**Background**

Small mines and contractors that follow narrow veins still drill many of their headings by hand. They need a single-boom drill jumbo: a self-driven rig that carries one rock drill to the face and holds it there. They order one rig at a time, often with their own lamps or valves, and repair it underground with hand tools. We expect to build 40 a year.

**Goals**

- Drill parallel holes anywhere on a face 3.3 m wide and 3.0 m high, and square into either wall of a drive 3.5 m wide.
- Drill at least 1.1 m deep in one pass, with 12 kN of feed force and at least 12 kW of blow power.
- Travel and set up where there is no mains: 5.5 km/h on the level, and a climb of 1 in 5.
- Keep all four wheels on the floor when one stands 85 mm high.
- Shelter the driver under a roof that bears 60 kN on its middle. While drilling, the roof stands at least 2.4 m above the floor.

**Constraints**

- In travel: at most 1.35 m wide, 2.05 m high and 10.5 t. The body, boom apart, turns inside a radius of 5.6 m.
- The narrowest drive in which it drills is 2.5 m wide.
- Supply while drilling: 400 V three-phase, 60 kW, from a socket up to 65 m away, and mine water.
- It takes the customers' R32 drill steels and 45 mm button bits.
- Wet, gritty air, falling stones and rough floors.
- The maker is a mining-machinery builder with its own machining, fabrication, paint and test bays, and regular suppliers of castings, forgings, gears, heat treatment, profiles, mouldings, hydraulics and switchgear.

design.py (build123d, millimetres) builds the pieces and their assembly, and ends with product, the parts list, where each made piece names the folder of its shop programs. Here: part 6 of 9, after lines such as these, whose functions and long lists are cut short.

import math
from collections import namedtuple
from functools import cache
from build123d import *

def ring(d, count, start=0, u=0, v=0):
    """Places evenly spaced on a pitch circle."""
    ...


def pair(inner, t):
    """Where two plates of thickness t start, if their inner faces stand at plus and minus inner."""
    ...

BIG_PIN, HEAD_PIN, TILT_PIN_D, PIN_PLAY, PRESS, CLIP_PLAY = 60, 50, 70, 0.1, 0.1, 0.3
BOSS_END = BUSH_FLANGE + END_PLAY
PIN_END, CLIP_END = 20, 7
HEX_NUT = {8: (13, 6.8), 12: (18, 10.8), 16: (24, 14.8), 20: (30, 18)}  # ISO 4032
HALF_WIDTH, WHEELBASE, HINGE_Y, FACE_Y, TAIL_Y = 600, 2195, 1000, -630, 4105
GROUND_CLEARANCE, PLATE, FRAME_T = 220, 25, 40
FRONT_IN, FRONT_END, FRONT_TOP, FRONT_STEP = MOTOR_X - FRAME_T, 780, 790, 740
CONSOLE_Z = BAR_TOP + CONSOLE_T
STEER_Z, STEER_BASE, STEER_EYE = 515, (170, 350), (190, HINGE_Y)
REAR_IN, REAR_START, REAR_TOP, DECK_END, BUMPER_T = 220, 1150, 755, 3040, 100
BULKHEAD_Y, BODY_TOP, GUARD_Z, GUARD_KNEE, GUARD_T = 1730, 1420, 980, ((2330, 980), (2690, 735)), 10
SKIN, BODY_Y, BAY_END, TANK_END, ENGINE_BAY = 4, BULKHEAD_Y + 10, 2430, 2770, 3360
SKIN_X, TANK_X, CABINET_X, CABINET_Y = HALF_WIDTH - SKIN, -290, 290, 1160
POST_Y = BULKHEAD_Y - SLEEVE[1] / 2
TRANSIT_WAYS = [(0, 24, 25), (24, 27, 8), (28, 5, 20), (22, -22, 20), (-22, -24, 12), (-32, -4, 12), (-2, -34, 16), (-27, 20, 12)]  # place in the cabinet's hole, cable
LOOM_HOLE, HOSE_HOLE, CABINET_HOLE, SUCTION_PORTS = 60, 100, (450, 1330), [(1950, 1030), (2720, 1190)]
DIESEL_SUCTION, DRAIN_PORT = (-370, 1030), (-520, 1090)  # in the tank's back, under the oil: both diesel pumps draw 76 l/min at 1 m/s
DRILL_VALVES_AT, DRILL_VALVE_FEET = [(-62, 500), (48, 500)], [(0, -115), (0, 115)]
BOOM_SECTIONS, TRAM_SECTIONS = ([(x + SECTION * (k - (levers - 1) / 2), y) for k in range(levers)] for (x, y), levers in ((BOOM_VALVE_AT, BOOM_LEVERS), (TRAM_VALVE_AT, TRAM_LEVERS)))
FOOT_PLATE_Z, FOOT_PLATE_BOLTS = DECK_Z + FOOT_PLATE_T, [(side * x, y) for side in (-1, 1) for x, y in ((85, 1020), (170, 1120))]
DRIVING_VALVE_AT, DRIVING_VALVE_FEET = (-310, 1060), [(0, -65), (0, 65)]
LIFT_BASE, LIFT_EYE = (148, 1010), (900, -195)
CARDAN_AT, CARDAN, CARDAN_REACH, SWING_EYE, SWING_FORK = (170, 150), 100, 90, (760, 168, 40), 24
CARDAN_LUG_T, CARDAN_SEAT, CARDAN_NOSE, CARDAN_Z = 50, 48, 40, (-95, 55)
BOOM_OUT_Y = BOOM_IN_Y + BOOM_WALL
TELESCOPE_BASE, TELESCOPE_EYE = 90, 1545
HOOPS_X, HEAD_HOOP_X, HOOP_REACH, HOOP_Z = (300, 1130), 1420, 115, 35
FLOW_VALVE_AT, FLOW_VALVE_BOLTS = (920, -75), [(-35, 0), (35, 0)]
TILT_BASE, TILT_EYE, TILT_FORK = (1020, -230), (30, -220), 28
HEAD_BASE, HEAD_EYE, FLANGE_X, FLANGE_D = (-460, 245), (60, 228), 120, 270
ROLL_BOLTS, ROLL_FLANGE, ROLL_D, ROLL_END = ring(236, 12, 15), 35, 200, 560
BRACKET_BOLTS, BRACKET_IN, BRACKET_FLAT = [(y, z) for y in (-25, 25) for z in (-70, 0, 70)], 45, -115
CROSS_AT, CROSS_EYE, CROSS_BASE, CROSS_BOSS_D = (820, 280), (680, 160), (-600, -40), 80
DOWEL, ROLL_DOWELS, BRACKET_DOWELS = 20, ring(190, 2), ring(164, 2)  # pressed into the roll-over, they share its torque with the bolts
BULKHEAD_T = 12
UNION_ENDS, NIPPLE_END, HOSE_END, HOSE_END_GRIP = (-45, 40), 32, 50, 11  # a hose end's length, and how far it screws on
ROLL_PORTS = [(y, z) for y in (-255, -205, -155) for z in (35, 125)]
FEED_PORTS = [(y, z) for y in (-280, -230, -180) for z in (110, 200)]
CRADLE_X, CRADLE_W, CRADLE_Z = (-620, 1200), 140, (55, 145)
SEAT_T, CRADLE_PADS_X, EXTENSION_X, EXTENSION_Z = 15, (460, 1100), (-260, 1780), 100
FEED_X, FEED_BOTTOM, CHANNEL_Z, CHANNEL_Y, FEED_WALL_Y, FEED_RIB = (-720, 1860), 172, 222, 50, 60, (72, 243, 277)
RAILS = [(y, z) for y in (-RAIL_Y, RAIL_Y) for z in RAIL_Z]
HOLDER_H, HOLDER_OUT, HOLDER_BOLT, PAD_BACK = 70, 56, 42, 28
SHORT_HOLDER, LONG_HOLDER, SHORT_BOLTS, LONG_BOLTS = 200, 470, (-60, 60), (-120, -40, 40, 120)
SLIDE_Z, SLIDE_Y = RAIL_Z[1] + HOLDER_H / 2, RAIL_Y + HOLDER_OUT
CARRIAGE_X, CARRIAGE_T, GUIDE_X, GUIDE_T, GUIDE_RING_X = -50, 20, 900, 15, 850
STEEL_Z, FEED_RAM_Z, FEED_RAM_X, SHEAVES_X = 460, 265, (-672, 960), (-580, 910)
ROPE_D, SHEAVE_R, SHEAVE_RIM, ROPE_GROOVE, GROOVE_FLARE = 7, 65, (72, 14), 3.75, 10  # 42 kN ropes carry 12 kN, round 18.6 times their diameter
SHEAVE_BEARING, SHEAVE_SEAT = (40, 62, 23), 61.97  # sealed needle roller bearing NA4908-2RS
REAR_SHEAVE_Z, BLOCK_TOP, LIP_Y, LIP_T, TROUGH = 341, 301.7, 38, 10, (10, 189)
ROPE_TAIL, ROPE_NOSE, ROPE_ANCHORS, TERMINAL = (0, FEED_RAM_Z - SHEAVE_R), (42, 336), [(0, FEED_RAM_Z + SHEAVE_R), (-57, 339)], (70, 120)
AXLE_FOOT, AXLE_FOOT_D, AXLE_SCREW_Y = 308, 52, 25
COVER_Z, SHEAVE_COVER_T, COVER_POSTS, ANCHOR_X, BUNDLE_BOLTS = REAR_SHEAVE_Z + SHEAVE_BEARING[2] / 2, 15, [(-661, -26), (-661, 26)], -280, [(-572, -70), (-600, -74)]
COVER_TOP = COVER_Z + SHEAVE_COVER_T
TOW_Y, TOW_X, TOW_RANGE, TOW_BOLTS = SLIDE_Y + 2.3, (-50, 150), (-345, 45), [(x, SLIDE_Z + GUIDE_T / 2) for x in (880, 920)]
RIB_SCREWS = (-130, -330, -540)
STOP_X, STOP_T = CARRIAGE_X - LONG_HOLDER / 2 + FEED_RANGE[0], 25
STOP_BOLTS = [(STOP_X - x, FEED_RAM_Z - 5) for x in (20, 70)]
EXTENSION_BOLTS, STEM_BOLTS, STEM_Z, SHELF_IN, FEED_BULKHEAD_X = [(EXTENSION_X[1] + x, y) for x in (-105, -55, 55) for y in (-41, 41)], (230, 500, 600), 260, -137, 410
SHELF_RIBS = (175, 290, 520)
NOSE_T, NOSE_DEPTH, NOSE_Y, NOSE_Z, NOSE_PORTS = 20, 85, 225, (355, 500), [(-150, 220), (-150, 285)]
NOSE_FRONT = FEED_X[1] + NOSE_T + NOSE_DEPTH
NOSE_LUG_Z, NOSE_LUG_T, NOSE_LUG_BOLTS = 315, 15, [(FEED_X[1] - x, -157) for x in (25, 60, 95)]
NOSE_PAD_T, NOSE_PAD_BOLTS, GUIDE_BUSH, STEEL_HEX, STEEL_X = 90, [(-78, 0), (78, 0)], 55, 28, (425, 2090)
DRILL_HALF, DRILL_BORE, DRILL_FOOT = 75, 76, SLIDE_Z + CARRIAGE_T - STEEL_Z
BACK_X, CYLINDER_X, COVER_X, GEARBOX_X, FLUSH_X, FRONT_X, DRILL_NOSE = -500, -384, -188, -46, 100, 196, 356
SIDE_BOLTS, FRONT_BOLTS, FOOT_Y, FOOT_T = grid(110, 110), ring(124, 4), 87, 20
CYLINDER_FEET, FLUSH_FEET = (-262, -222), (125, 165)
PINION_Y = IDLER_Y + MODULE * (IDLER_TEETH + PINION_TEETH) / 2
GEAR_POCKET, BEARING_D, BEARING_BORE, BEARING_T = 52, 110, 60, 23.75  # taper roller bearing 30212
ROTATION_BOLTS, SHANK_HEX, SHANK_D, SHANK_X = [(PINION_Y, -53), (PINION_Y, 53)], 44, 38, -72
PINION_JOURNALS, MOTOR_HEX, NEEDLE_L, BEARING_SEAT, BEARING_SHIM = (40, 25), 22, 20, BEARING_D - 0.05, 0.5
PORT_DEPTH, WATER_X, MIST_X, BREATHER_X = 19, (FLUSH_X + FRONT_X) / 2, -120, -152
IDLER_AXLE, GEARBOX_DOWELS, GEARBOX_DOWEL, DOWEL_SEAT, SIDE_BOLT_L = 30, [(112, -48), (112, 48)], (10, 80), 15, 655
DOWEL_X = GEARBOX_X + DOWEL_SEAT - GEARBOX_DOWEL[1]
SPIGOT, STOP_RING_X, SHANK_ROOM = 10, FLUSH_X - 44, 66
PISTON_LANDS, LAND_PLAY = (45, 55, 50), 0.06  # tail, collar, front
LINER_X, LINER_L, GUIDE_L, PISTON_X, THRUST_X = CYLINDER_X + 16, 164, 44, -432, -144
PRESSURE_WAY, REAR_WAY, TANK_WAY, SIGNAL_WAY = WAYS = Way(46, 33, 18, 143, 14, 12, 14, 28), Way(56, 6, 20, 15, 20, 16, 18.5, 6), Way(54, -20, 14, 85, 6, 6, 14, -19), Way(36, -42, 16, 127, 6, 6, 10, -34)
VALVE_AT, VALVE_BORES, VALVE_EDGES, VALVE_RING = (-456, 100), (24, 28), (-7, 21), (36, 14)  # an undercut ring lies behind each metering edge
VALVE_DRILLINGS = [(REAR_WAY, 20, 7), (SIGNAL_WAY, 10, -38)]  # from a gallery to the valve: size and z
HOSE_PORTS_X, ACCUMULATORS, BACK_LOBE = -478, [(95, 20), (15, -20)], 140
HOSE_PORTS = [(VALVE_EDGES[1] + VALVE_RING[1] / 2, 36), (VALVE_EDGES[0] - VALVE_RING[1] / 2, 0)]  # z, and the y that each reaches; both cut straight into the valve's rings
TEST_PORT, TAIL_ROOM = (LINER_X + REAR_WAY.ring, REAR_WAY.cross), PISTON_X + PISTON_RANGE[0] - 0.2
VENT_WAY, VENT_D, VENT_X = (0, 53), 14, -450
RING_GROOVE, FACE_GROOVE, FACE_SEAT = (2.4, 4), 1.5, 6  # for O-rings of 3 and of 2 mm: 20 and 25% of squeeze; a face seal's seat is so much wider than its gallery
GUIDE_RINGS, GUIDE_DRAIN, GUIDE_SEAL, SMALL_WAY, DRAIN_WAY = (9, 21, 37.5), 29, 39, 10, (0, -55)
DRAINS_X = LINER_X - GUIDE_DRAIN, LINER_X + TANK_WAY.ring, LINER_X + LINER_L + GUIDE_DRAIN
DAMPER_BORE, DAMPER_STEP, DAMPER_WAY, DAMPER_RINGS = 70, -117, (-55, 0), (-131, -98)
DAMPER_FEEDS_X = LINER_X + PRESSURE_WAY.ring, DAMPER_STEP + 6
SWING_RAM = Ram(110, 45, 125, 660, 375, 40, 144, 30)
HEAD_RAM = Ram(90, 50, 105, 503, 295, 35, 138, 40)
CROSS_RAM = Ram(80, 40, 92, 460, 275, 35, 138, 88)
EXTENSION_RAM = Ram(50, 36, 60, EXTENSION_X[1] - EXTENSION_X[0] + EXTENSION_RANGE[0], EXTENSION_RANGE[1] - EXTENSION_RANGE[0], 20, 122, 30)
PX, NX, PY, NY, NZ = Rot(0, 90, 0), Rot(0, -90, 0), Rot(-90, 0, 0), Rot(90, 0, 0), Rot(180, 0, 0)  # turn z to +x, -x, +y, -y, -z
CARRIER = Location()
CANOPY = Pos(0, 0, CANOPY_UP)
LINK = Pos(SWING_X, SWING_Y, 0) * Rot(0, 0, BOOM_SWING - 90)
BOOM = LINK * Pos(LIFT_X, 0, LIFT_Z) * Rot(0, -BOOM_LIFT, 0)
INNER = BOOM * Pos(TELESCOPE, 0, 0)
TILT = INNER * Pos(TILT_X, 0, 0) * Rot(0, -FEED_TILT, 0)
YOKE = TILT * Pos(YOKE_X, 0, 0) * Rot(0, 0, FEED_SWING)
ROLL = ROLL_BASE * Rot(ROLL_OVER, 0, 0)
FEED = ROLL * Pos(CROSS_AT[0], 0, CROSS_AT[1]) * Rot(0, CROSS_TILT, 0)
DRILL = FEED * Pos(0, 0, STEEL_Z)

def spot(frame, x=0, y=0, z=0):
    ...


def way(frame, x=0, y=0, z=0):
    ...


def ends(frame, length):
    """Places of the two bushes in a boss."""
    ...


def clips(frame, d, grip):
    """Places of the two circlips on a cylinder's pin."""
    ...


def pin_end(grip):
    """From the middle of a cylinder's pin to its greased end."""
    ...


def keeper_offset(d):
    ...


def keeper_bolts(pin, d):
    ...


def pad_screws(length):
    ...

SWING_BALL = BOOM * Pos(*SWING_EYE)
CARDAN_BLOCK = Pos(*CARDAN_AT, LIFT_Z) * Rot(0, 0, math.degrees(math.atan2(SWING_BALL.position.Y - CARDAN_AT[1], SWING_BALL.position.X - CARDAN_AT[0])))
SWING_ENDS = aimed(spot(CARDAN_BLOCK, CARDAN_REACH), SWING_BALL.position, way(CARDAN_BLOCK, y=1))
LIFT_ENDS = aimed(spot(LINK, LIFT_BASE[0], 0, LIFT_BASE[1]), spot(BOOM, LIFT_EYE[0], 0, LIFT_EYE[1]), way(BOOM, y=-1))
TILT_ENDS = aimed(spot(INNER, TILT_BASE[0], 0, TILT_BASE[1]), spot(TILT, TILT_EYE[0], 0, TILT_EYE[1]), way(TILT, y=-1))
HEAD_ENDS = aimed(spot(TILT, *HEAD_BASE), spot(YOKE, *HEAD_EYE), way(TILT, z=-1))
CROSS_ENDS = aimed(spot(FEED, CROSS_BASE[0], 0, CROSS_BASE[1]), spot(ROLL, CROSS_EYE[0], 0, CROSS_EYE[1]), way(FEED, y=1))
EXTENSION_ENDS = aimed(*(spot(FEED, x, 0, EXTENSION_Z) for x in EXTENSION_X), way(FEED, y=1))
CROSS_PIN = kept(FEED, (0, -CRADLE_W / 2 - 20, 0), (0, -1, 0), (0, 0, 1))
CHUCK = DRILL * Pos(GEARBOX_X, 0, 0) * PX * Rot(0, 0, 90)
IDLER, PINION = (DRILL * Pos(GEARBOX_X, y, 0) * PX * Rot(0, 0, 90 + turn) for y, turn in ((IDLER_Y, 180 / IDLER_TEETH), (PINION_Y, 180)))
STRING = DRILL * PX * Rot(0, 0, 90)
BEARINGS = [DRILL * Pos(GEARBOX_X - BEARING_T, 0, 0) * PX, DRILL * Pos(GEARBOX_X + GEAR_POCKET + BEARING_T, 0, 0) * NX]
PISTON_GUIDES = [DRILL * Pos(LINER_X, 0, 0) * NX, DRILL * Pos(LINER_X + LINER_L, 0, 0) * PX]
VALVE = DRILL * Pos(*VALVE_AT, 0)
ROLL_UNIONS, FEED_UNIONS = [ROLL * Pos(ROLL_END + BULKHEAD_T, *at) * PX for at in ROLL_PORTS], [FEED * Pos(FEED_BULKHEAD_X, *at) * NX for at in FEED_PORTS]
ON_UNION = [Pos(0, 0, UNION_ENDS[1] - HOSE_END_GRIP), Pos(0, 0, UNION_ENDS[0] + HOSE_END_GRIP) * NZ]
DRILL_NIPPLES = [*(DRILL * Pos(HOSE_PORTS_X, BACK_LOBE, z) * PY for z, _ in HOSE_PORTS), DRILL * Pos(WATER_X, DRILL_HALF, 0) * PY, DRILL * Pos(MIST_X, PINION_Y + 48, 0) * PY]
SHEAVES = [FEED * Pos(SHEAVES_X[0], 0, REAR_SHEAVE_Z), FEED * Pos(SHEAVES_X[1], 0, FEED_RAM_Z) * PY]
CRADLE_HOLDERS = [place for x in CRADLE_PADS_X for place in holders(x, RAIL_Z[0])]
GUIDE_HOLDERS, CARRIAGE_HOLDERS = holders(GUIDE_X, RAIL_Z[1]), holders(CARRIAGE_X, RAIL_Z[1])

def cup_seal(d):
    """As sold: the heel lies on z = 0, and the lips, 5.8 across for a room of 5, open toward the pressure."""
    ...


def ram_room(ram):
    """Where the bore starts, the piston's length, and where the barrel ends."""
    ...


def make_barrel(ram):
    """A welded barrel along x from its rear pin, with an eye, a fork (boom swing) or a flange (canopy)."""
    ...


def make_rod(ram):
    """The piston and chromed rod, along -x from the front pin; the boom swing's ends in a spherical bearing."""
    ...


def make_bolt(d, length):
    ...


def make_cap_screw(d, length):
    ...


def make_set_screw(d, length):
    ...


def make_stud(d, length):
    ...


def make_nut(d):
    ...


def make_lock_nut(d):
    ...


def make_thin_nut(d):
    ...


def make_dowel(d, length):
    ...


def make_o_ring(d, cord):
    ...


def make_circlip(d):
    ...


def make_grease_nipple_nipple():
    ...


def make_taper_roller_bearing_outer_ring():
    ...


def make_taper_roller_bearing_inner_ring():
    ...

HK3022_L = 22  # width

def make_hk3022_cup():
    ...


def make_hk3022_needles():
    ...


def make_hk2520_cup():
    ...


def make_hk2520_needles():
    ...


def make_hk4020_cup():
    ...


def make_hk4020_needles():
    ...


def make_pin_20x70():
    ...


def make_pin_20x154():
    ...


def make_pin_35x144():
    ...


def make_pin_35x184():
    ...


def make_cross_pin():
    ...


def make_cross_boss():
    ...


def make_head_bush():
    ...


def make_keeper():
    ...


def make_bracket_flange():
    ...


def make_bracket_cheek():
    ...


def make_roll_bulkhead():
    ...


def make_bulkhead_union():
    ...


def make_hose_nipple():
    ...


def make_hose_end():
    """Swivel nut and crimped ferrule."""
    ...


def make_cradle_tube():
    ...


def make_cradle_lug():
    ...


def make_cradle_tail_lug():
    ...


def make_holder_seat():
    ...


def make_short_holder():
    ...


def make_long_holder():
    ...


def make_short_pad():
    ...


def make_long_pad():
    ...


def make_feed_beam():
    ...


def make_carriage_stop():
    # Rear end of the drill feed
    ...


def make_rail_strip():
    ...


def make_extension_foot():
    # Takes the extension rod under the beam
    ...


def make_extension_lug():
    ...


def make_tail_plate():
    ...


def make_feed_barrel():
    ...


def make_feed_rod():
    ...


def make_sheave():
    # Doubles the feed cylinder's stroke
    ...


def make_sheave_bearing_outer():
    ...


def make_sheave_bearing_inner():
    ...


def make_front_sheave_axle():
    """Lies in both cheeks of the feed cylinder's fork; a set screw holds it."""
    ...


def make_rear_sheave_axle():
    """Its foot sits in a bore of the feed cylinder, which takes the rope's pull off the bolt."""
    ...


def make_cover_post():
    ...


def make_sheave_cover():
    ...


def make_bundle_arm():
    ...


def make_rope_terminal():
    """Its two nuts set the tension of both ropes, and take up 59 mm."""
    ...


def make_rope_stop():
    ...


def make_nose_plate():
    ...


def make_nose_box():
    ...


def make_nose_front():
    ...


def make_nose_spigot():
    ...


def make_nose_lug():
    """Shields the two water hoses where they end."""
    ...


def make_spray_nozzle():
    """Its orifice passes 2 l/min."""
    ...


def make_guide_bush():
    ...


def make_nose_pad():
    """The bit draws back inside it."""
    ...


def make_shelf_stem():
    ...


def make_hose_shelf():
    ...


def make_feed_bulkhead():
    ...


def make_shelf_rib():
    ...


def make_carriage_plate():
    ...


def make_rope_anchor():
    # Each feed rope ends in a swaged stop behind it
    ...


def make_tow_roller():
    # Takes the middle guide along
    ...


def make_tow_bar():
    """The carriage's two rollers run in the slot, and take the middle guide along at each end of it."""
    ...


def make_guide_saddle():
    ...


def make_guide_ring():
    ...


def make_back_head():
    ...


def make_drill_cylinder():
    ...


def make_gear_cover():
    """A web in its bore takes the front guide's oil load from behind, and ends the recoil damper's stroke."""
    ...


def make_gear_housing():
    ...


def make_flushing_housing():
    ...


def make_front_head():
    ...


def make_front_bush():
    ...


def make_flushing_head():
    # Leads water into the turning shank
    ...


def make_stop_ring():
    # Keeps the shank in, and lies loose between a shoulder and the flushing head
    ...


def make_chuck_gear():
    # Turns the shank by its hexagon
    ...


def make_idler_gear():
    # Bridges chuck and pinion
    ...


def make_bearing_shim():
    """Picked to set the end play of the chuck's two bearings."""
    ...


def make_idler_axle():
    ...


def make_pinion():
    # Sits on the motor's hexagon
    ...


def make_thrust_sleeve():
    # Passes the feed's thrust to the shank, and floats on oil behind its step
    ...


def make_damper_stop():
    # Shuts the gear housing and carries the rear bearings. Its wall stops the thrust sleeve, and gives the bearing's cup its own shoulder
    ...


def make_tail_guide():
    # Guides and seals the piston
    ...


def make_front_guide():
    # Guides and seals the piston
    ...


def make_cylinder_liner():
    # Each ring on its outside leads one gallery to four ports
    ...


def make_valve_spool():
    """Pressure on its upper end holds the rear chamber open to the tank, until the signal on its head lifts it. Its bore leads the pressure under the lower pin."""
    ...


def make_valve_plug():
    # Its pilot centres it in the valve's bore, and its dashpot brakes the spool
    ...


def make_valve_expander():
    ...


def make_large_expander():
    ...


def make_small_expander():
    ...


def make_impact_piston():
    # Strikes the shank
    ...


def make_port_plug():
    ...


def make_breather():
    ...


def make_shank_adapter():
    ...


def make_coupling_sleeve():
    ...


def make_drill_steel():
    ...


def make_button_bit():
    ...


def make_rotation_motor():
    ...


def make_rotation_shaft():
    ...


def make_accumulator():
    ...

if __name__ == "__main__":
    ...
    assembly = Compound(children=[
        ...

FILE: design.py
        *[ROLL * Pos(ROLL_END - 20, *at) * PX * make_dowel(20, 40) for at in BRACKET_DOWELS],  # Dowel 20x40
        ROLL * Pos(ROLL_END, 0, 0) * make_bracket_flange(),  # Bracket flange-1
        *[ROLL * Pos(0, y, 0) * make_bracket_cheek() for y in pair(BRACKET_IN, 20)],  # Bracket cheek
        ROLL * Pos(CROSS_AT[0], 0, CROSS_AT[1]) * PY * make_cross_boss(),  # Cross boss-1
        ROLL * Pos(ROLL_END, 0, 0) * make_roll_bulkhead(),  # Roll bulkhead-1
        *[place * make_head_bush() for place in ends(ROLL * Pos(CROSS_AT[0], 0, CROSS_AT[1]) * PY, CRADLE_W - 2 * BOSS_END)],  # Head bush
        *[place * make_bulkhead_union() for place in ROLL_UNIONS],  # Bulkhead union
        *[place * end * make_hose_end() for end in ON_UNION for place in ROLL_UNIONS],  # Hose end
        *[ROLL * Pos(ROLL_END, *at) * NX * make_thin_nut(20) for at in ROLL_PORTS],  # Thin nut M20
        *[ROLL * Pos(ROLL_END + PLATE, *at) * PX * make_bolt(16, 50) for at in BRACKET_BOLTS],  # Bolt M16x50
        # Cradle
        FEED * Pos(CRADLE_X[0], 0, sum(CRADLE_Z) / 2) * make_cradle_tube(),  # Cradle tube-1
        *[FEED * Pos(0, y, 0) * make_cradle_lug() for y in pair(CRADLE_W / 2, 20)],  # Cradle lug
        *[FEED * Pos(0, y, 0) * make_cradle_tail_lug() for y in pair(CRADLE_W / 2, 15)],  # Cradle tail lug
        *[FEED * Pos(x, 0, CRADLE_Z[1]) * make_holder_seat() for x in CRADLE_PADS_X],  # Holder seat
        EXTENSION_ENDS[0] * make_barrel(EXTENSION_RAM),  # Extension barrel-1
        EXTENSION_ENDS[1] * make_rod(EXTENSION_RAM),  # Extension rod-1
        FEED * Pos(EXTENSION_X[0], 0, EXTENSION_Z) * PY * make_pin_20x154(),  # Pin 20x154-1
        *[place * make_circlip(20) for place in clips(FEED * Pos(EXTENSION_X[0], 0, EXTENSION_Z) * PY, 20, 140)],  # Circlip 20
        CROSS_PIN * make_cross_pin(),  # Cross pin-1
        CROSS_PIN * Pos(0, keeper_offset(HEAD_PIN), 0) * make_keeper(),  # Keeper-9
        *[place * make_bolt(12, 25) for place in keeper_bolts(CROSS_PIN, HEAD_PIN)],  # Bolt M12x25
        CROSS_PIN * Pos(0, 0, PIN_END) * make_grease_nipple_nipple(),  # Grease nipple-8
        CROSS_ENDS[0] * make_barrel(CROSS_RAM),  # Cross barrel-1
        CROSS_ENDS[1] * make_rod(CROSS_RAM),  # Cross rod-1
        FEED * Pos(CROSS_BASE[0], 0, CROSS_BASE[1]) * PY * make_pin_35x184(),  # Pin 35x184-2
        *[place * make_circlip(35) for place in clips(FEED * Pos(CROSS_BASE[0], 0, CROSS_BASE[1]) * PY, 35, 170)],  # Circlip 35
        ROLL * Pos(CROSS_EYE[0], 0, CROSS_EYE[1]) * PY * make_pin_35x144(),  # Pin 35x144-1
        *[place * make_circlip(35) for place in clips(ROLL * Pos(CROSS_EYE[0], 0, CROSS_EYE[1]) * PY, 35, 130)],  # Circlip 35
        # Feed
        FEED * make_feed_beam(),  # Feed beam-1
        *[FEED * Pos(FEED_X[0], y, z) * Rot(90 - math.copysign(90, y), 0, 0) * make_rail_strip() for y, z in RAILS],  # Rail strip
        FEED * Pos(0, FEED_RIB[0], 0) * make_carriage_stop(),  # Carriage stop-1
        *[FEED * Pos(x, FEED_RIB[0] + STOP_T, z) * PY * make_bolt(10, 45) for x, z in STOP_BOLTS],  # Bolt M10x45
        FEED * Pos(0, 0, FEED_BOTTOM - 12) * make_extension_foot(),  # Extension foot-1
        *[FEED * Pos(0, y, 0) * make_extension_lug() for y in pair(16, 12)],  # Extension lug
        *[FEED * Pos(*at, FEED_BOTTOM - 12) * NZ * make_cap_screw(12, 35) for at in EXTENSION_BOLTS],  # Cap screw M12x35
        FEED * make_feed_barrel(),  # Feed barrel-1
        FEED * make_feed_rod(),  # Feed rod-1
        FEED * Pos(FEED_X[0] - 20, 0, 0) * make_tail_plate(),  # Tail plate-1
        *[FEED * Pos(FEED_X[0] - 20, *at) * NX * make_bolt(10, 40) for at in RAILS],  # Bolt M10x40
        FEED * Pos(FEED_X[0] - 20, 0, FEED_RAM_Z) * NX * make_lock_nut(20),  # Lock nut M20-1
        FEED * Pos(FEED_X[0] - 20, *ROPE_TAIL) * NX * make_rope_stop(),  # Rope stop-1
        FEED * Pos(0, 0, SLIDE_Z) * make_carriage_plate(),  # Carriage plate-1
        FEED * Pos(ANCHOR_X, 0, 0) * make_rope_anchor(),  # Rope anchor-1
        *[place * make_rope_stop() for place in [FEED * Pos(ANCHOR_X, *ROPE_ANCHORS[0]) * NX, FEED * Pos(ANCHOR_X + 20, *ROPE_ANCHORS[1]) * PX]],  # Rope stop
        *[place * make_long_holder() for place in CARRIAGE_HOLDERS],  # Long holder
        *[place * make_long_pad() for place in CARRIAGE_HOLDERS],  # Long pad
        *[holder * Pos(x, HOLDER_BOLT, HOLDER_H / 2 + CARRIAGE_T) * make_bolt(12, 45) for holder in CARRIAGE_HOLDERS for x in LONG_BOLTS],  # Bolt M12x45
        *[holder * Pos(x, PAD_BACK + 35, 0) * PY * make_set_screw(8, 40) for holder in CARRIAGE_HOLDERS for x in pad_screws(LONG_HOLDER)],  # Set screw M8x40
        *[holder * Pos(x, HOLDER_OUT, 0) * PY * make_nut(8) for holder in CARRIAGE_HOLDERS for x in pad_screws(LONG_HOLDER)],  # Nut M8
        FEED * Pos(SHEAVES_X[0], 0, AXLE_FOOT) * make_rear_sheave_axle(),  # Rear sheave axle-1
        *[place * make_sheave() for place in SHEAVES],  # Sheave
        *[place * make_sheave_bearing_outer() for place in SHEAVES],  # Sheave bearing
        *[place * make_sheave_bearing_inner() for place in SHEAVES],  # Sheave race
        SHEAVES[1] * make_front_sheave_axle(),  # Front sheave axle-1
        FEED * Pos(SHEAVES_X[1], AXLE_SCREW_Y, FEED_RAM_Z + SHEAVE_BEARING[0] / 2 + 16) * make_set_screw(8, 16),  # Set screw M8x16-1
        *[FEED * Pos(*at, BLOCK_TOP) * make_cover_post() for at in COVER_POSTS],  # Cover post
        FEED * Pos(0, 0, COVER_Z) * make_sheave_cover(),  # Sheave cover-1
        FEED * Pos(SHEAVES_X[0], 0, COVER_TOP) * make_bolt(16, 80),  # Bolt M16x80-1
        *[FEED * Pos(*at, COVER_TOP) * make_bolt(10, 80) for at in COVER_POSTS],  # Bolt M10x80
        FEED * Pos(0, 0, COVER_TOP) * make_bundle_arm(),  # Bundle arm-1
        *[FEED * Pos(*at, COVER_TOP + 8) * make_bolt(10, 25) for at in BUNDLE_BOLTS],  # Bolt M10x25
        FEED * Pos(0, 0, SLIDE_Z) * make_guide_saddle(),  # Guide saddle-1
        FEED * Pos(GUIDE_RING_X, 0, 0) * make_guide_ring(),  # Guide ring-1
        DRILL * Pos(GUIDE_RING_X + NOSE_T, 0, 0) * PX * make_guide_bush(),  # Guide bush-1
        DRILL * Pos(GUIDE_RING_X - CLIP_PLAY - 0.05, 0, 0) * NX * make_circlip(55),  # Circlip 55-1
        *[place * make_short_holder() for place in GUIDE_HOLDERS],  # Short holder
        *[place * make_short_pad() for place in GUIDE_HOLDERS],  # Short pad
        *[holder * Pos(x, HOLDER_BOLT, HOLDER_H / 2 + SEAT_T) * make_bolt(12, 40) for holder in GUIDE_HOLDERS for x in SHORT_BOLTS],  # Bolt M12x40
        *[holder * Pos(x, PAD_BACK + 35, 0) * PY * make_set_screw(8, 40) for holder in GUIDE_HOLDERS for x in pad_screws(SHORT_HOLDER)],  # Set screw M8x40
        *[holder * Pos(x, HOLDER_OUT, 0) * PY * make_nut(8) for holder in GUIDE_HOLDERS for x in pad_screws(SHORT_HOLDER)],  # Nut M8
        FEED * Pos(0, TOW_Y, 0) * make_tow_bar(),  # Tow bar-1
        *[FEED * Pos(x, TOW_Y + 8, z) * PY * make_bolt(8, 20) for x, z in TOW_BOLTS],  # Bolt M8x20
        *[FEED * Pos(x, SLIDE_Y + 2, SLIDE_Z + CARRIAGE_T / 2) * PY * make_tow_roller() for x in TOW_X],  # Tow roller
        *[FEED * Pos(x, SLIDE_Y + 15, SLIDE_Z + CARRIAGE_T / 2) * PY * make_bolt(10, 25) for x in TOW_X],  # Bolt M10x25
        *[FEED * Pos(x, -FEED_RIB[0], STEM_Z) * NY * make_bolt(10, 16) for x in RIB_SCREWS],  # Bolt M10x16
        FEED * Pos(FEED_X[1], 0, 0) * make_nose_plate(),  # Nose plate-1
        *[FEED * Pos(FEED_X[1] + NOSE_T, 0, sum(NOSE_Z) / 2) * Rot(turn, 0, 0) * make_nose_box() for turn in (0, 180)],  # Nose box
        FEED * Pos(NOSE_FRONT, 0, 0) * make_nose_front(),  # Nose front-1
        FEED * Pos(NOSE_FRONT - NOSE_DEPTH / 2, -NOSE_Y, 445) * NY * make_nose_spigot(),  # Nose spigot-1
        FEED * Pos(0, 0, NOSE_LUG_Z) * make_nose_lug(),  # Nose lug-1
        *[FEED * Pos(*at, NOSE_LUG_Z + NOSE_LUG_T) * make_bolt(10, 16) for at in NOSE_LUG_BOLTS],  # Bolt M10x16
        *[FEED * Pos(FEED_X[1] + NOSE_T, *at) * PX * make_bolt(10, 40) for at in RAILS],  # Bolt M10x40
        FEED * Pos(FEED_X[1], *ROPE_NOSE) * NX * make_rope_terminal(),  # Rope terminal-1
        FEED * Pos(FEED_X[1] - HEX_NUT[12][1], *ROPE_NOSE) * PX * make_nut(12),  # Nut M12-1
        FEED * Pos(FEED_X[1] + NOSE_T, *ROPE_NOSE) * PX * make_lock_nut(12),  # Lock nut M12-4
        *[FEED * Pos(FEED_X[1], *at) * NX * make_spray_nozzle() for at in NOSE_PORTS],  # Spray nozzle
        DRILL * Pos(NOSE_FRONT + NOSE_T, 0, 0) * PX * make_guide_bush(),  # Guide bush-2
        DRILL * Pos(NOSE_FRONT + NOSE_T, 0, 0) * PX * make_nose_pad(),  # Nose pad-1
        *[DRILL * Pos(NOSE_FRONT + NOSE_T + 10, *at) * PX * make_bolt(10, 25) for at in NOSE_PAD_BOLTS],  # Bolt M10x25
        *[place * make_short_holder() for place in CRADLE_HOLDERS],  # Short holder
        *[place * make_short_pad() for place in CRADLE_HOLDERS],  # Short pad
        *[holder * Pos(x, HOLDER_BOLT, HOLDER_H / 2 + SEAT_T) * make_bolt(12, 40) for holder in CRADLE_HOLDERS for x in SHORT_BOLTS],  # Bolt M12x40
        *[holder * Pos(x, PAD_BACK + 35, 0) * PY * make_set_screw(8, 40) for holder in CRADLE_HOLDERS for x in pad_screws(SHORT_HOLDER)],  # Set screw M8x40
        *[holder * Pos(x, HOLDER_OUT, 0) * PY * make_nut(8) for holder in CRADLE_HOLDERS for x in pad_screws(SHORT_HOLDER)],  # Nut M8
        FEED * Pos(EXTENSION_X[1], 0, EXTENSION_Z) * PY * make_pin_20x70(),  # Pin 20x70-3
        *[place * make_circlip(20) for place in clips(FEED * Pos(EXTENSION_X[1], 0, EXTENSION_Z) * PY, 20, 56)],  # Circlip 20
        FEED * Pos(STEM_BOLTS[0] - 35, (SHELF_IN - FEED_RIB[0]) / 2, STEM_Z) * make_shelf_stem(),  # Shelf stem-1
        FEED * Pos(0, SHELF_IN - 10, 0) * make_hose_shelf(),  # Hose shelf-1
        FEED * Pos(FEED_BULKHEAD_X, 0, 0) * make_feed_bulkhead(),  # Feed bulkhead-1
        *[FEED * Pos(x, SHELF_IN - 10, STEM_Z + 22) * make_shelf_rib() for x in SHELF_RIBS],  # Shelf rib
        *[place * make_bulkhead_union() for place in FEED_UNIONS],  # Bulkhead union
        *[place * end * make_hose_end() for end in ON_UNION for place in FEED_UNIONS],  # Hose end
        *[FEED * Pos(FEED_BULKHEAD_X + BULKHEAD_T, *at) * PX * make_thin_nut(20) for at in FEED_PORTS],  # Thin nut M20
        *[FEED * Pos(x, SHELF_IN - 10, STEM_Z) * NY * make_bolt(10, 90) for x in STEM_BOLTS],  # Bolt M10x90
        # Grease nipples of the cylinders' pins
        Pos(*STEER_BASE, STEER_Z) * pin_end(82) * make_grease_nipple_nipple(),  # Grease nipple-9
        Pos(*STEER_EYE, STEER_Z) * pin_end(82) * make_grease_nipple_nipple(),  # Grease nipple-10
        LINK * Pos(LIFT_BASE[0], 0, LIFT_BASE[1]) * PY * pin_end(249) * make_grease_nipple_nipple(),  # Grease nipple-11
        BOOM * Pos(LIFT_EYE[0], 0, LIFT_EYE[1]) * PY * pin_end(234.4) * make_grease_nipple_nipple(),  # Grease nipple-12
        SWING_BALL * pin_end(88) * make_grease_nipple_nipple(),  # Grease nipple-13
        SWING_ENDS[0] * PY * pin_end(SWING_RAM.rear) * make_grease_nipple_nipple(),  # Grease nipple-14
        CARDAN_BLOCK * Pos(0, CARDAN / 2, sum(CARDAN_Z) / 2) * PY * make_grease_nipple_nipple(),  # Grease nipple-15
        INNER * Pos(TILT_BASE[0], 0, TILT_BASE[1]) * PY * pin_end(160) * make_grease_nipple_nipple(),  # Grease nipple-16
        TILT * Pos(TILT_EYE[0], 0, TILT_EYE[1]) * PY * pin_end(106) * make_grease_nipple_nipple(),  # Grease nipple-17
        YOKE * Pos(*HEAD_EYE, 0) * pin_end(92) * make_grease_nipple_nipple(),  # Grease nipple-18
        TILT * Pos(*HEAD_BASE, 0) * pin_end(170) * make_grease_nipple_nipple(),  # Grease nipple-19
        FEED * Pos(CROSS_BASE[0], 0, CROSS_BASE[1]) * PY * pin_end(170) * make_grease_nipple_nipple(),  # Grease nipple-20
        ROLL * Pos(CROSS_EYE[0], 0, CROSS_EYE[1]) * PY * pin_end(130) * make_grease_nipple_nipple(),  # Grease nipple-21
        # Rock drill
        DRILL * make_gear_housing(),  # Gear housing-1
        *[DRILL * Pos(DOWEL_X, *at) * PX * make_dowel(*GEARBOX_DOWEL) for at in GEARBOX_DOWELS],  # Dowel 10x80
        PINION * Pos(0, 0, GEAR_POCKET + 0.5) * make_hk2520_cup(),  # Needle cup 25-1
        PINION * Pos(0, 0, GEAR_POCKET + 0.5) * make_hk2520_needles(),  # Needle cage 25-1
        DRILL * Pos(GEARBOX_X + GEAR_POCKET + BEARING_T, 0, 0) * make_bearing_shim(),  # Bearing shim-1
        BEARINGS[1] * make_taper_roller_bearing_outer_ring(),  # Bearing cup-1
        BEARINGS[1] * make_taper_roller_bearing_inner_ring(),  # Bearing cone-1
        CHUCK * make_chuck_gear(),  # Chuck gear-1
        IDLER * make_idler_axle(),  # Idler axle-1
        IDLER * make_idler_gear(),  # Idler gear-1
        *[IDLER * Pos(0, 0, z) * make_hk3022_cup() for z in (2, GEAR_POCKET - HK3022_L - 2)],  # Needle cup 30
        *[IDLER * Pos(0, 0, z) * make_hk3022_needles() for z in (2, GEAR_POCKET - HK3022_L - 2)],  # Needle cage 30
        PINION * make_pinion(),  # Pinion-1
        STRING * make_shank_adapter(),  # Shank adapter-1
        DRILL * make_gear_cover(),  # Gear cover-1
        STRING * make_thrust_sleeve(),  # Thrust sleeve-1
        DRILL * make_damper_stop(),  # Damper stop-1
        PINION * Pos(0, 0, -NEEDLE_L - 0.5) * make_hk4020_cup(),  # Needle cup 40-1
        PINION * Pos(0, 0, -NEEDLE_L - 0.5) * make_hk4020_needles(),  # Needle cage 40-1
        BEARINGS[0] * make_taper_roller_bearing_outer_ring(),  # Bearing cup-2
        BEARINGS[0] * make_taper_roller_bearing_inner_ring(),  # Bearing cone-2
        DRILL * Pos(COVER_X, PINION_Y, 0) * NX * make_rotation_motor(),  # Rotation motor-1
        PINION * Pos(0, 0, COVER_X - GEARBOX_X) * NZ * make_rotation_shaft(),  # Rotation shaft-1
        *[DRILL * Pos(COVER_X - 15, *at) * NX * make_cap_screw(12, 35) for at in ROTATION_BOLTS],  # Cap screw M12x35
        DRILL * Pos(STOP_RING_X, 0, 0) * PX * make_stop_ring(),  # Stop ring-1
        DRILL * make_flushing_housing(),  # Flushing housing-1
        DRILL * Pos(FLUSH_X + SPIGOT, 0, 0) * PX * make_flushing_head(),  # Flushing head-1
        *[DRILL * Pos(x, 0, 0) * turn * make_o_ring(71, 3) for x, turn in ((FLUSH_X + SPIGOT + 16, NX), (FRONT_X - SPIGOT - 16, PX))],  # O-ring 71x3
        *[place * cup_seal(SHANK_D) for place in [DRILL * Pos(FLUSH_X + SPIGOT, 0, 0) * PX, DRILL * Pos(FRONT_X - SPIGOT, 0, 0) * NX]],  # Water seal
        DRILL * Pos(FRONT_X, 0, 0) * PX * make_front_head(),  # Front head-1
        DRILL * Pos(DRILL_NOSE - 50, 0, 0) * PX * make_front_bush(),  # Front bush-1
        *[DRILL * Pos(FRONT_X + 90, *at) * PX * make_cap_screw(12, 110) for at in FRONT_BOLTS],  # Cap screw M12x110
        PISTON_GUIDES[1] * make_front_guide(),  # Front guide-1
        *[PISTON_GUIDES[1] * Pos(0, 0, z) * NZ * make_o_ring(71, 3) for z in GUIDE_RINGS],  # O-ring 71x3
        PISTON_GUIDES[1] * Pos(0, 0, GUIDE_SEAL) * NZ * cup_seal(PISTON_LANDS[2]),  # Front seal-1
        DRILL * Pos(PISTON_X, 0, 0) * PX * make_impact_piston(),  # Impact piston-1
        DRILL * make_drill_cylinder(),  # Drill cylinder-1
        DRILL * Pos(LINER_X, 0, 0) * PX * make_cylinder_liner(),  # Cylinder liner-1
        *[DRILL * Pos(LINER_X + oil.ring, DRILL_HALF, oil.cross) * PY * make_large_expander() for oil in (PRESSURE_WAY, TANK_WAY)],  # Large expander
        DRILL * Pos(LINER_X + SIGNAL_WAY.ring, DRILL_HALF, SIGNAL_WAY.cross) * PY * make_small_expander(),  # Small expander-1
        DRILL * Pos(CYLINDER_X + FACE_GROOVE / 2, PRESSURE_WAY.y, PRESSURE_WAY.z) * NX * make_o_ring(20, 2),  # O-ring 20x2-1
        DRILL * Pos(CYLINDER_X + FACE_GROOVE / 2, REAR_WAY.y, REAR_WAY.z) * NX * make_o_ring(22, 2),  # O-ring 22x2-1
        *[DRILL * Pos(CYLINDER_X + FACE_GROOVE / 2, *at) * NX * make_o_ring(16, 2) for at in (TANK_WAY[:2], VENT_WAY)],  # O-ring 16x2
        DRILL * Pos(COVER_X - FACE_GROOVE / 2, *VENT_WAY) * PX * make_o_ring(16, 2),  # O-ring 16x2-3
        DRILL * Pos(CYLINDER_X + FACE_GROOVE / 2, SIGNAL_WAY.y, SIGNAL_WAY.z) * NX * make_o_ring(18, 2),  # O-ring 18x2-1
        DRILL * Pos(CYLINDER_X + FACE_GROOVE / 2, *DRAIN_WAY) * NX * make_o_ring(12, 2),  # O-ring 12x2-1
        *[DRILL * Pos(COVER_X - FACE_GROOVE / 2, *at) * PX * make_o_ring(12, 2) for at in (DRAIN_WAY, DAMPER_WAY)],  # O-ring 12x2
        PISTON_GUIDES[0] * make_tail_guide(),  # Tail guide-1
        *[PISTON_GUIDES[0] * Pos(0, 0, z) * NZ * make_o_ring(71, 3) for z in GUIDE_RINGS],  # O-ring 71x3
        PISTON_GUIDES[0] * Pos(0, 0, GUIDE_SEAL) * NZ * cup_seal(PISTON_LANDS[0]),  # Tail seal-1
        DRILL * make_back_head(),  # Back head-1
        DRILL * Pos(VENT_X, 0, DRILL_HALF) * make_large_expander(),  # Large expander-3
        DRILL * Pos(VALVE_AT[0], BACK_LOBE, VALVE_DRILLINGS[0][2]) * PY * make_valve_expander(),  # Valve expander-1
        DRILL * Pos(VALVE_AT[0], BACK_LOBE, VALVE_DRILLINGS[1][2]) * PY * make_small_expander(),  # Small expander-2
        *[DRILL * Pos(x, 0, z) * NZ * make_small_expander() for x, z in zip(DRAINS_X, (-DRILL_HALF, DRILL_FOOT, -DRILL_HALF))],  # Small expander
        *[DRILL * Pos(x, -DRILL_HALF, 0) * NY * make_small_expander() for x in DAMPER_FEEDS_X],  # Small expander
        DRILL * Pos(DAMPER_RINGS[0], 0, 0) * NX * make_o_ring(65, 3),  # O-ring 65x3-1
        DRILL * Pos(DAMPER_RINGS[1], 0, 0) * PX * make_o_ring(71, 3),  # O-ring 71x3-9
        VALVE * make_valve_spool(),  # Valve spool-1
        *[VALVE * turn * Pos(0, 0, DRILL_HALF - FACE_GROOVE / 2) * make_o_ring(32, 2) for turn in (NZ, Rot())],  # O-ring 32x2
        *[VALVE * turn * Pos(0, 0, DRILL_HALF) * make_valve_plug() for turn in (NZ, Rot())],  # Valve plug
        *[DRILL * Pos(FLUSH_X + 30 - SIDE_BOLT_L, *at) * NX * make_stud(16, SIDE_BOLT_L) for at in SIDE_BOLTS],  # Stud M16x655
        *[DRILL * Pos(BACK_X, *at) * NX * make_lock_nut(16) for at in SIDE_BOLTS],  # Lock nut M16
        *[DRILL * Pos(x, side * FOOT_Y, DRILL_FOOT + FOOT_T) * make_cap_screw(12, 35) for x in CYLINDER_FEET + FLUSH_FEET for side in (-1, 1)],  # Cap screw M12x35
        *[place * make_port_plug() for place in [DRILL * Pos(TEST_PORT[0], -DRILL_HALF, TEST_PORT[1]) * NY, DRILL * Pos(WATER_X, 0, DRILL_HALF), DRILL * Pos(WATER_X, -DRILL_HALF, 0) * NY]],  # Port plug
        DRILL * Pos(BREATHER_X, 0, DRILL_HALF) * make_breather(),  # Breather-1
        *[DRILL * Pos(BACK_X, *at) * NX * make_accumulator() for at in ACCUMULATORS],  # Accumulator
        *[place * make_hose_nipple() for place in DRILL_NIPPLES],  # Hose nipple
        STRING * make_coupling_sleeve(),  # Coupling sleeve-1
        STRING * make_drill_steel(),  # Drill steel-1
        STRING * Pos(0, 0, STEEL_X[1]) * make_button_bit(),  # Button bit-1
    ])

    def joint(name, kind, on, moves, frame, axis, span=None, **more):
        """A joint at the origin of a frame, along one of its directions."""
        entry = {"name": name, "type": kind, "on": on, "moves": moves, "at": frame.position, "axis": way(frame, *axis), **more}
        return {**entry, "range": list(span)} if span else entry

    def from_pose(span, pose):
        return span[0] - pose, span[1] - pose

    def ram_joints(name, on, ram, places):
        """A cylinder swings on its rear pin, and its rod slides."""
        out = (places[1].position - places[0].position).length - ram.closed
        return [joint(f"{name} barrel pin", "hinge", on, f"{name} barrel", places[0], Y, (-90, 90)), joint(f"{name} stroke", "slide", f"{name} barrel", f"{name} rod", places[1], X, (-out, ram.stroke - out))]

    def rod_pin(name, link, places):
        return {"between": [f"{name} rod", link], "at": places[1].position, "axis": way(places[1], *Y)}

    def drive(name, unit, rated, peak, speed, parts=("barrel-1", "rod-1"), brake=True):
        return {"joint": name, "by": [f"{unit} {part}" for part in parts], "rated": rated, "peak": peak, "speed": speed, "brake": brake}

    def line(d, *stops, finish="black rubber"):
        """A hose or cable through (body, frame, x, y, z), leaving each stop toward the next."""
        points = [spot(frame, *at) for _, frame, *at in stops]
        runs = [(b - a).normalized() for a, b in zip(points, points[1:])]
        ways = [runs[0], *((a + b).normalized() for a, b in zip(runs, runs[1:])), runs[-1]]
        return {"d": d, "finish": finish, "through": [[stop[0], point, toward] for stop, point, toward in zip(stops, points, ways)]}

    def on(body, frame):
        return lambda *points: [(body, frame, *point) for point in points]

    X, Y, Z = (1, 0, 0), (0, 1, 0), (0, 0, 1)
    WHEELS = ["front left wheel", "front right wheel", "rear left wheel", "rear right wheel"]
    JACK_NAMES = ["left jack", "right jack", "left rear jack", "right rear jack"]
    OUTRIGGERS = ["left outrigger", "right outrigger"]
    front, rear, roof = on("front frame", CARRIER), on("rear frame", CARRIER), on("canopy", CANOPY)
    boom, inner, yoke, roll = on("boom", BOOM), on("inner boom", INNER), on("yoke", YOKE), on("roll-over", ROLL)
    cradle, feed, sheaves, carriage, drill = on("cradle", FEED), on("feed beam", FEED), on("feed barrel", FEED), on("carriage", FEED), on("carriage", DRILL)

    # Supply rails and what they drive
    #   400 V 3~, 125 A: trailing cable, slip ring, main breaker (earth fault, undervoltage release), then the contactors:
    #     1 (mains), 2 (delta) and 3 (star) start the 45 kW pump motor (85 A; 49 A in each of two leads 4 x 16 mm2). Two motor starters, each with its own
    #     10 A breaker, feed the water pump (8 A) and the compressor (6.5 A; both 4 x 2.5 mm2). The breaker is worked by a handle on the cabinet's top.
    #     The fourth cores meet at the cabinet's earth stud, and a strap carries the earth across the steering hinge.
    #     The breaker's overload is set to 105 A, which the cable bears in one layer: for full power at 400 V the other layers are paid out.
    #   24 V, 54 A: the fused transformer, and two batteries in series behind their isolator and 250 A fuse, to the relay and fuse unit.
    #     It feeds the contactor coils (0.5 A each), five lamps (3 A each),
    #     the meters, the low-oil switch, and the diesel's starter relay and run solenoid; the starter has its own 50 mm2 leads.
    #     It also feeds the air cooler's fan (4 A), and the travel pump's forward cut-off (1 A) through the reel's limit switch, which opens with three turns left on the drum.
    #     The switch's second contact lies in series with the coil of contactor 1, and is closed only with eight turns or fewer on the drum: the pump motor can't run on a fuller reel.
    #   The two stop buttons lie in series with the coils, the breaker's release and the run solenoid: either stops both pumps, and the wheel brakes fall in.
    #   Oil on the diesel, 210 bar, 37 l/min: steering pump, driving valve (steering first), then by carry-over the tramming valve (jacks, outriggers, canopy, reel)
    #     and the boom valve (swing, lift, telescope, tilt, feed swing, roll-over, cross tilt, extension). The rig steers and sets up without the mains.
    #   Oil on the mains: the drilling pump's first outlet, 93 l/min at 210 bar (32.5 kW), by the pressure filter to percussion; its second, 55 l/min at about
    #     90 bar (8 kW; 175 bar when the steel jams), to rotation. The first also supplies the feed, and through a check valve the boom and tramming valves.
    #     All return by the drilling valves' tank hose, through cooler and return filter.
    #   Oil, closed loop: travel pump to the four wheel motors. The driving valve's pilot hoses stroke the pump, and let its charge pressure lift the brakes.
    #     The 39 l/min of charge oil leave the loop by the flushing valve, and go from the pump's case through the air cooler to the tank; each motor's case drains to the tank.
    #   Water, 15 bar, and oil mist, 4 bar, go to the drill. No encoders are fitted.
    # Each cylinder and motor has two hoses, a wheel motor a brake line too, and each valve and the diesel a feed and a return;
    # what runs together is drawn as one, and only the drill's hoses have their end fittings
    def over_hinge(x, z):
        """From wall to wall past the steering hinge, in a bow that is long enough for full lock."""
        return rear((x, REAR_START + 12, z), (x - 140, HINGE_Y, z)) + front((x, FRONT_END - 12, z))

    def under_seat(x, z):
        """From under the rear deck, between canopy post and cylinder, toward the rear wall."""
        return rear((-82, POST_Y, z), (-86, 1560, z), (x, 1400, z))

    def through_hinge(x, z):
        return under_seat(x, z) + over_hinge(x, z)

    def driving_port(k):
        """Down from the driving valve, through the foot plate."""
        x, y = ring(44, 4, 45, *DRIVING_VALVE_AT)[k]
        return rear((x, y, FOOT_PLATE_Z), (x, y, 700))

    def transit(k, toward=1):
        """Straight through one way of the cabinet's cable transit."""
        u, v, _ = TRANSIT_WAYS[k]
        return [(CABINET_HOLE[0] + u, BULKHEAD_Y + 5 + toward * y, CABINET_HOLE[1] + v) for y in (-25, 25)]

    def along_boom(y, z):
        """Through the three hoops, with a hanging loop for the telescope."""
        side = -BOOM_OUT_Y - HOOP_REACH + y
        run = boom(*((x, side, HOOP_Z + z) for x in (HOOPS_X[0] - 120, HOOPS_X[0] + 6, 700, HOOPS_X[1] + 6)), (1290, side - 25, z - 80), (1440, side - 60, z - 370))
        return run + inner((1170, side - 60, z - 370), (1270, side - 20, z - 80), (HEAD_HOOP_X - 60, side + 10, HOOP_Z + z - 5), (HEAD_HOOP_X + 70, side + 10, HOOP_Z + z + 5))

    def from_section(section, y=0):
        """Straight down from a valve's section, through the console's slot."""
        return front((section[0], section[1] + y, CONSOLE_Z), (section[0], section[1] + y, 1400))

    def from_console(valve, y, z):
        return from_section(valve) + front((min(valve[0], -210) + y / 3, 600 + z / 2, 1220 + z), (-400 + y, 450, 1230 + z), (-400 + y, 200, 1360 + z))

    def under_roll_over(valve, y, z):
        """From the boom valve to the cradle, in a loop that winds round the roll-over as it turns."""
        return from_console(valve, y, z) + along_boom(y, z) + yoke((40, y - 200, z - 20)) + roll((200, 150 + z, y - 150), (380 + y, 180 + z, 0), (480 + y, 180 + z, 200))

    def slack_loop(y, inward):
        """Lies beside the cradle, and pays out as the feed extends."""
        return cradle((320 - 2 * inward, y, inward / 2 - 105), (470 - inward, y + 10, inward - 125), (680, y + 35, inward - 235), (880, y + 55, inward - 320)) + feed((1040 - inward, y + 60, inward / 2 - 230), (950 - inward / 2, y + 25, inward - 50))

    def rope(start, sheave, toward, anchor):
        """From its end on the beam, half round a sheave of the feed cylinder, to the carriage."""
        turn = [(-30, SHEAVE_R), *ring(2 * SHEAVE_R, 8, -90)[4::-1], (-30, -SHEAVE_R)]
        return line(ROPE_D, *feed(start), *(("feed barrel", sheave, toward * u, v, 0) for u, v in turn), *carriage((ANCHOR_X + 10 + 10 * toward, *anchor)), finish="steel")

    def wrap(body, first, last, pitch=38):
        """The edge of the spiral wrap, along a stretch of the hose bundle that keeps its shape."""
        _, stops, ways = zip(*line(75, *front(*BUNDLE))["through"][first:last + 1])
        path = Edge.make_spline(list(stops), tangents=list(ways))
        steps = 6 * round(path.length / pitch)
        rims = [Plane(path @ (k / steps), z_dir=path % (k / steps), x_dir=(path % (k / steps)).cross(Vector(Z))).from_local_coords(ring(74, 6)[k % 6]) for k in range(steps + 1)]
        return line(6, *((body, FEED, *at) for at in rims), finish="#4a4b52 plastic")

    BUNDLE = [(250, -232, 160), (60, -250, 235), (-120, -268, 320), (-346, -254, 335), (-553, -226, 330), (-714, -165, 325), (-835, -25, 345), (-880, 134, 345), (-871, 291, 345), (-801, 404, 345)]
    DRILL_PORTS = [
        *([(HOSE_PORTS_X - 8, 275, z), (HOSE_PORTS_X, BACK_LOBE + 66, z)] for z, _ in HOSE_PORTS),
        *([(-410, 300, z), (-305, 260, z), (COVER_X - 100, 205, z)] for z in (18, -18)),
        [(-400, 270, -75), (-200, 215, -85), (0, 215, -85), (95, 222, -45), (WATER_X - 5, 180, -4), (WATER_X, DRILL_HALF + 66, 0)],
        [(-400, 290, -55), (-260, 310, -30), (-170, 322, -8), (MIST_X - 5, 285, 0), (MIST_X, PINION_Y + 114, 0)],
    ]
    cables = [
        rope((FEED_X[0], *ROPE_TAIL), SHEAVES[1], 1, ROPE_ANCHORS[0]),
        rope((FEED_X[1] - TERMINAL[1], *ROPE_NOSE), SHEAVES[0], -1, ROPE_ANCHORS[1]),
        # Drill hoses: percussion in and out, rotation both ways, water, oil mist
        *(line(24, *from_console((DRILL_VALVES_AT[k % 2][0] + y / 3, 550 + z / 3), y, z), *along_boom(y, z), *yoke((60, y - 190, 170 + z)), *roll((330, port[0], port[1] - 20), (450, *port), (ROLL_END - 66, *port))) for k, ((y, z), port) in enumerate(zip(ring(92, 6), ROLL_PORTS))),
        *(line(24, *roll((ROLL_END + 85, *start), (ROLL_END + 115, start[0], start[1] + 3)), *slack_loop(start[0], k % 2 * 45), *feed((760, end[0] + 10, end[1] - 25), (600, *end), (FEED_BULKHEAD_X + 78, *end))) for k, (start, end) in enumerate(zip(ROLL_PORTS, FEED_PORTS))),
        *(line(24, *feed((FEED_BULKHEAD_X - 73, *port), (FEED_BULKHEAD_X - 100, *port), (190, -236 + y, 180 + z))) for port, (y, z) in zip(FEED_PORTS, ring(44, 6))),
        line(75, *feed(*BUNDLE[:4]), *sheaves(*BUNDLE[4:7]), *carriage(*BUNDLE[7:]), finish="#2b2c31 plastic"),  # the six hoses in their spiral wrap
        wrap("feed beam", 0, 3), wrap("feed barrel", 4, 6), wrap("carriage", 7, 9),  # the two stretches that flex are drawn smooth
        line(122, *boom(*((x, -BOOM_OUT_Y - HOOP_REACH, HOOP_Z) for x in (HOOPS_X[0] + 40, 900))), finish="#3a3836 rubber"),  # a sleeve round the boom's hoses
        *(line(24, *carriage((-835, 360 + y, 345 + z), (-740, 440 + y, 360 + z)), *drill((-590, 395 + y, z - 70), *way_in)) for way_in, (y, z) in zip(DRILL_PORTS, ring(44, 6))),
        *(line(30, *on("carriage", nipple)((0, 0, NIPPLE_END), (0, 0, NIPPLE_END + 36)), finish="zinc steel") for nipple in DRILL_NIPPLES),  # their crimped ferrules
        # Water to the two nozzles at the nose, which lay the dust; their tee at the bulkhead is not drawn
        *(line(12, *feed((FEED_X[1] - 32, *port), (FEED_X[1] - 90, *port), (1560, -155, 250 + 14 * k), (1100, -160, 250 + 14 * k), (760, -170, 245 + 20 * k), (620, -172, 225 + 20 * k), (FEED_BULKHEAD_X + 95, FEED_PORTS[5][0], FEED_PORTS[5][1] + 8))) for k, port in enumerate(NOSE_PORTS)),
        # Boom cylinders
        line(18, *from_section(BOOM_SECTIONS[7]), *front((0, 480, 1120), (130, 320, 1080), (200, 230, 1080), (300, 60, 1160)), ("swing barrel", SWING_ENDS[0], 140, 110, 175), ("swing barrel", SWING_ENDS[0], 140, 0, SWING_RAM.tube / 2 + 28)),
        line(18, *from_section(BOOM_SECTIONS[6]), *front((0, 450, 1080), (110, 320, 1030), (110, 100, 1000)), ("lift barrel", LIFT_ENDS[0], 160, -130, 75), ("lift barrel", LIFT_ENDS[0], 150, -25, 82)),
        line(18, *from_section(BOOM_SECTIONS[5]), *front((20, 480, 1050), (170, 320, 990), (200, 100, 960)), *boom((450, 240, -200), (750, 190, -110), (FLOW_VALVE_AT[0] - 55, 170, -85))),
        line(14, *boom((FLOW_VALVE_AT[0] - 55, 135, -60), (700, 135, -55), (300, 120, -40), (230, 120, -120), (140, 60, -175), (85, 8, -140), (TELESCOPE_BASE - 15, 0, -95), (TELESCOPE_BASE - 15, 0, -68))),
        line(18, *from_console(BOOM_SECTIONS[4], 0, -20), *along_boom(0, -20), *inner((1570, -170, -60), (1400, -150, -300)), ("tilt barrel", TILT_ENDS[0], 170, 0, 125), ("tilt barrel", TILT_ENDS[0], 130, 0, 81)),
        line(18, *from_console(BOOM_SECTIONS[3], 0, 20), *along_boom(0, 20), *inner((1570, -195, -60), (1440, -170, -330), (1330, 0, -380), (1160, 170, -300), (1050, 250, -130)), *(("feed swing barrel", HEAD_ENDS[0], *at) for at in ((-110, -10, 65), (0, 0, 68), (ram_room(HEAD_RAM)[0] + 20, 0, 66)))),
        line(18, *from_console(BOOM_SECTIONS[2], -20, 0), *along_boom(-20, 0), *yoke((40, -200, 60)), *roll((150, -170, -60), (260, -60, -205), (300, 0, -122))),
        line(18, *under_roll_over(BOOM_SECTIONS[1], 20, 0), *cradle((-200, 170, -150)), ("cross barrel", CROSS_ENDS[0], 200, 110, 70), ("cross barrel", CROSS_ENDS[0], 150, 25, 58)),
        line(18, *under_roll_over(BOOM_SECTIONS[0], 0, 0), *cradle((-250, 170, -40), (-560, 150, 20), (-720, 90, 70), (-720, 10, 100), (-620, 0, 100), (-282, 0, 100))),
        line(14, *under_roll_over((DRILL_VALVES_AT[0][0] - 25, 515), -14, 14), *cradle((-250, 195, -20)), *feed((-560, 190, 90), (-800, 140, 200), (-850, 35, FEED_RAM_Z), (FEED_X[0] - 60, 0, FEED_RAM_Z))),
        # Oil on the carrier
        line(50, *rear((TANK_X + 45, *SUCTION_PORTS[0]), (-128, *SUCTION_PORTS[0]))),
        # Suction of 38 bore to the charge pump, with a branch of 25 bore to the steering pump
        line(50, *rear((DIESEL_SUCTION[0], TANK_END + 45, DIESEL_SUCTION[1]), (DIESEL_SUCTION[0], 2900, 1025), (-300, 3070, 960), (-150, 3130, 920), (-30, 3130, 850), (-10, 3130, 785))),
        line(36, *rear((-300, 3070, 960), (-260, 3230, 970), (-150, 3330, 980), (-40, 3335, 980))),
        # Case drain of 25 bore: travel pump, air cooler, tank. The wheel motors' leak oil runs straight to the tank
        line(32, *rear((30, 3240, 822), (60, 3245, 930), (150, 3290, 1090), (205, 3400, 1170), (330, 3435, 1185), (485, 3430, 1185))),
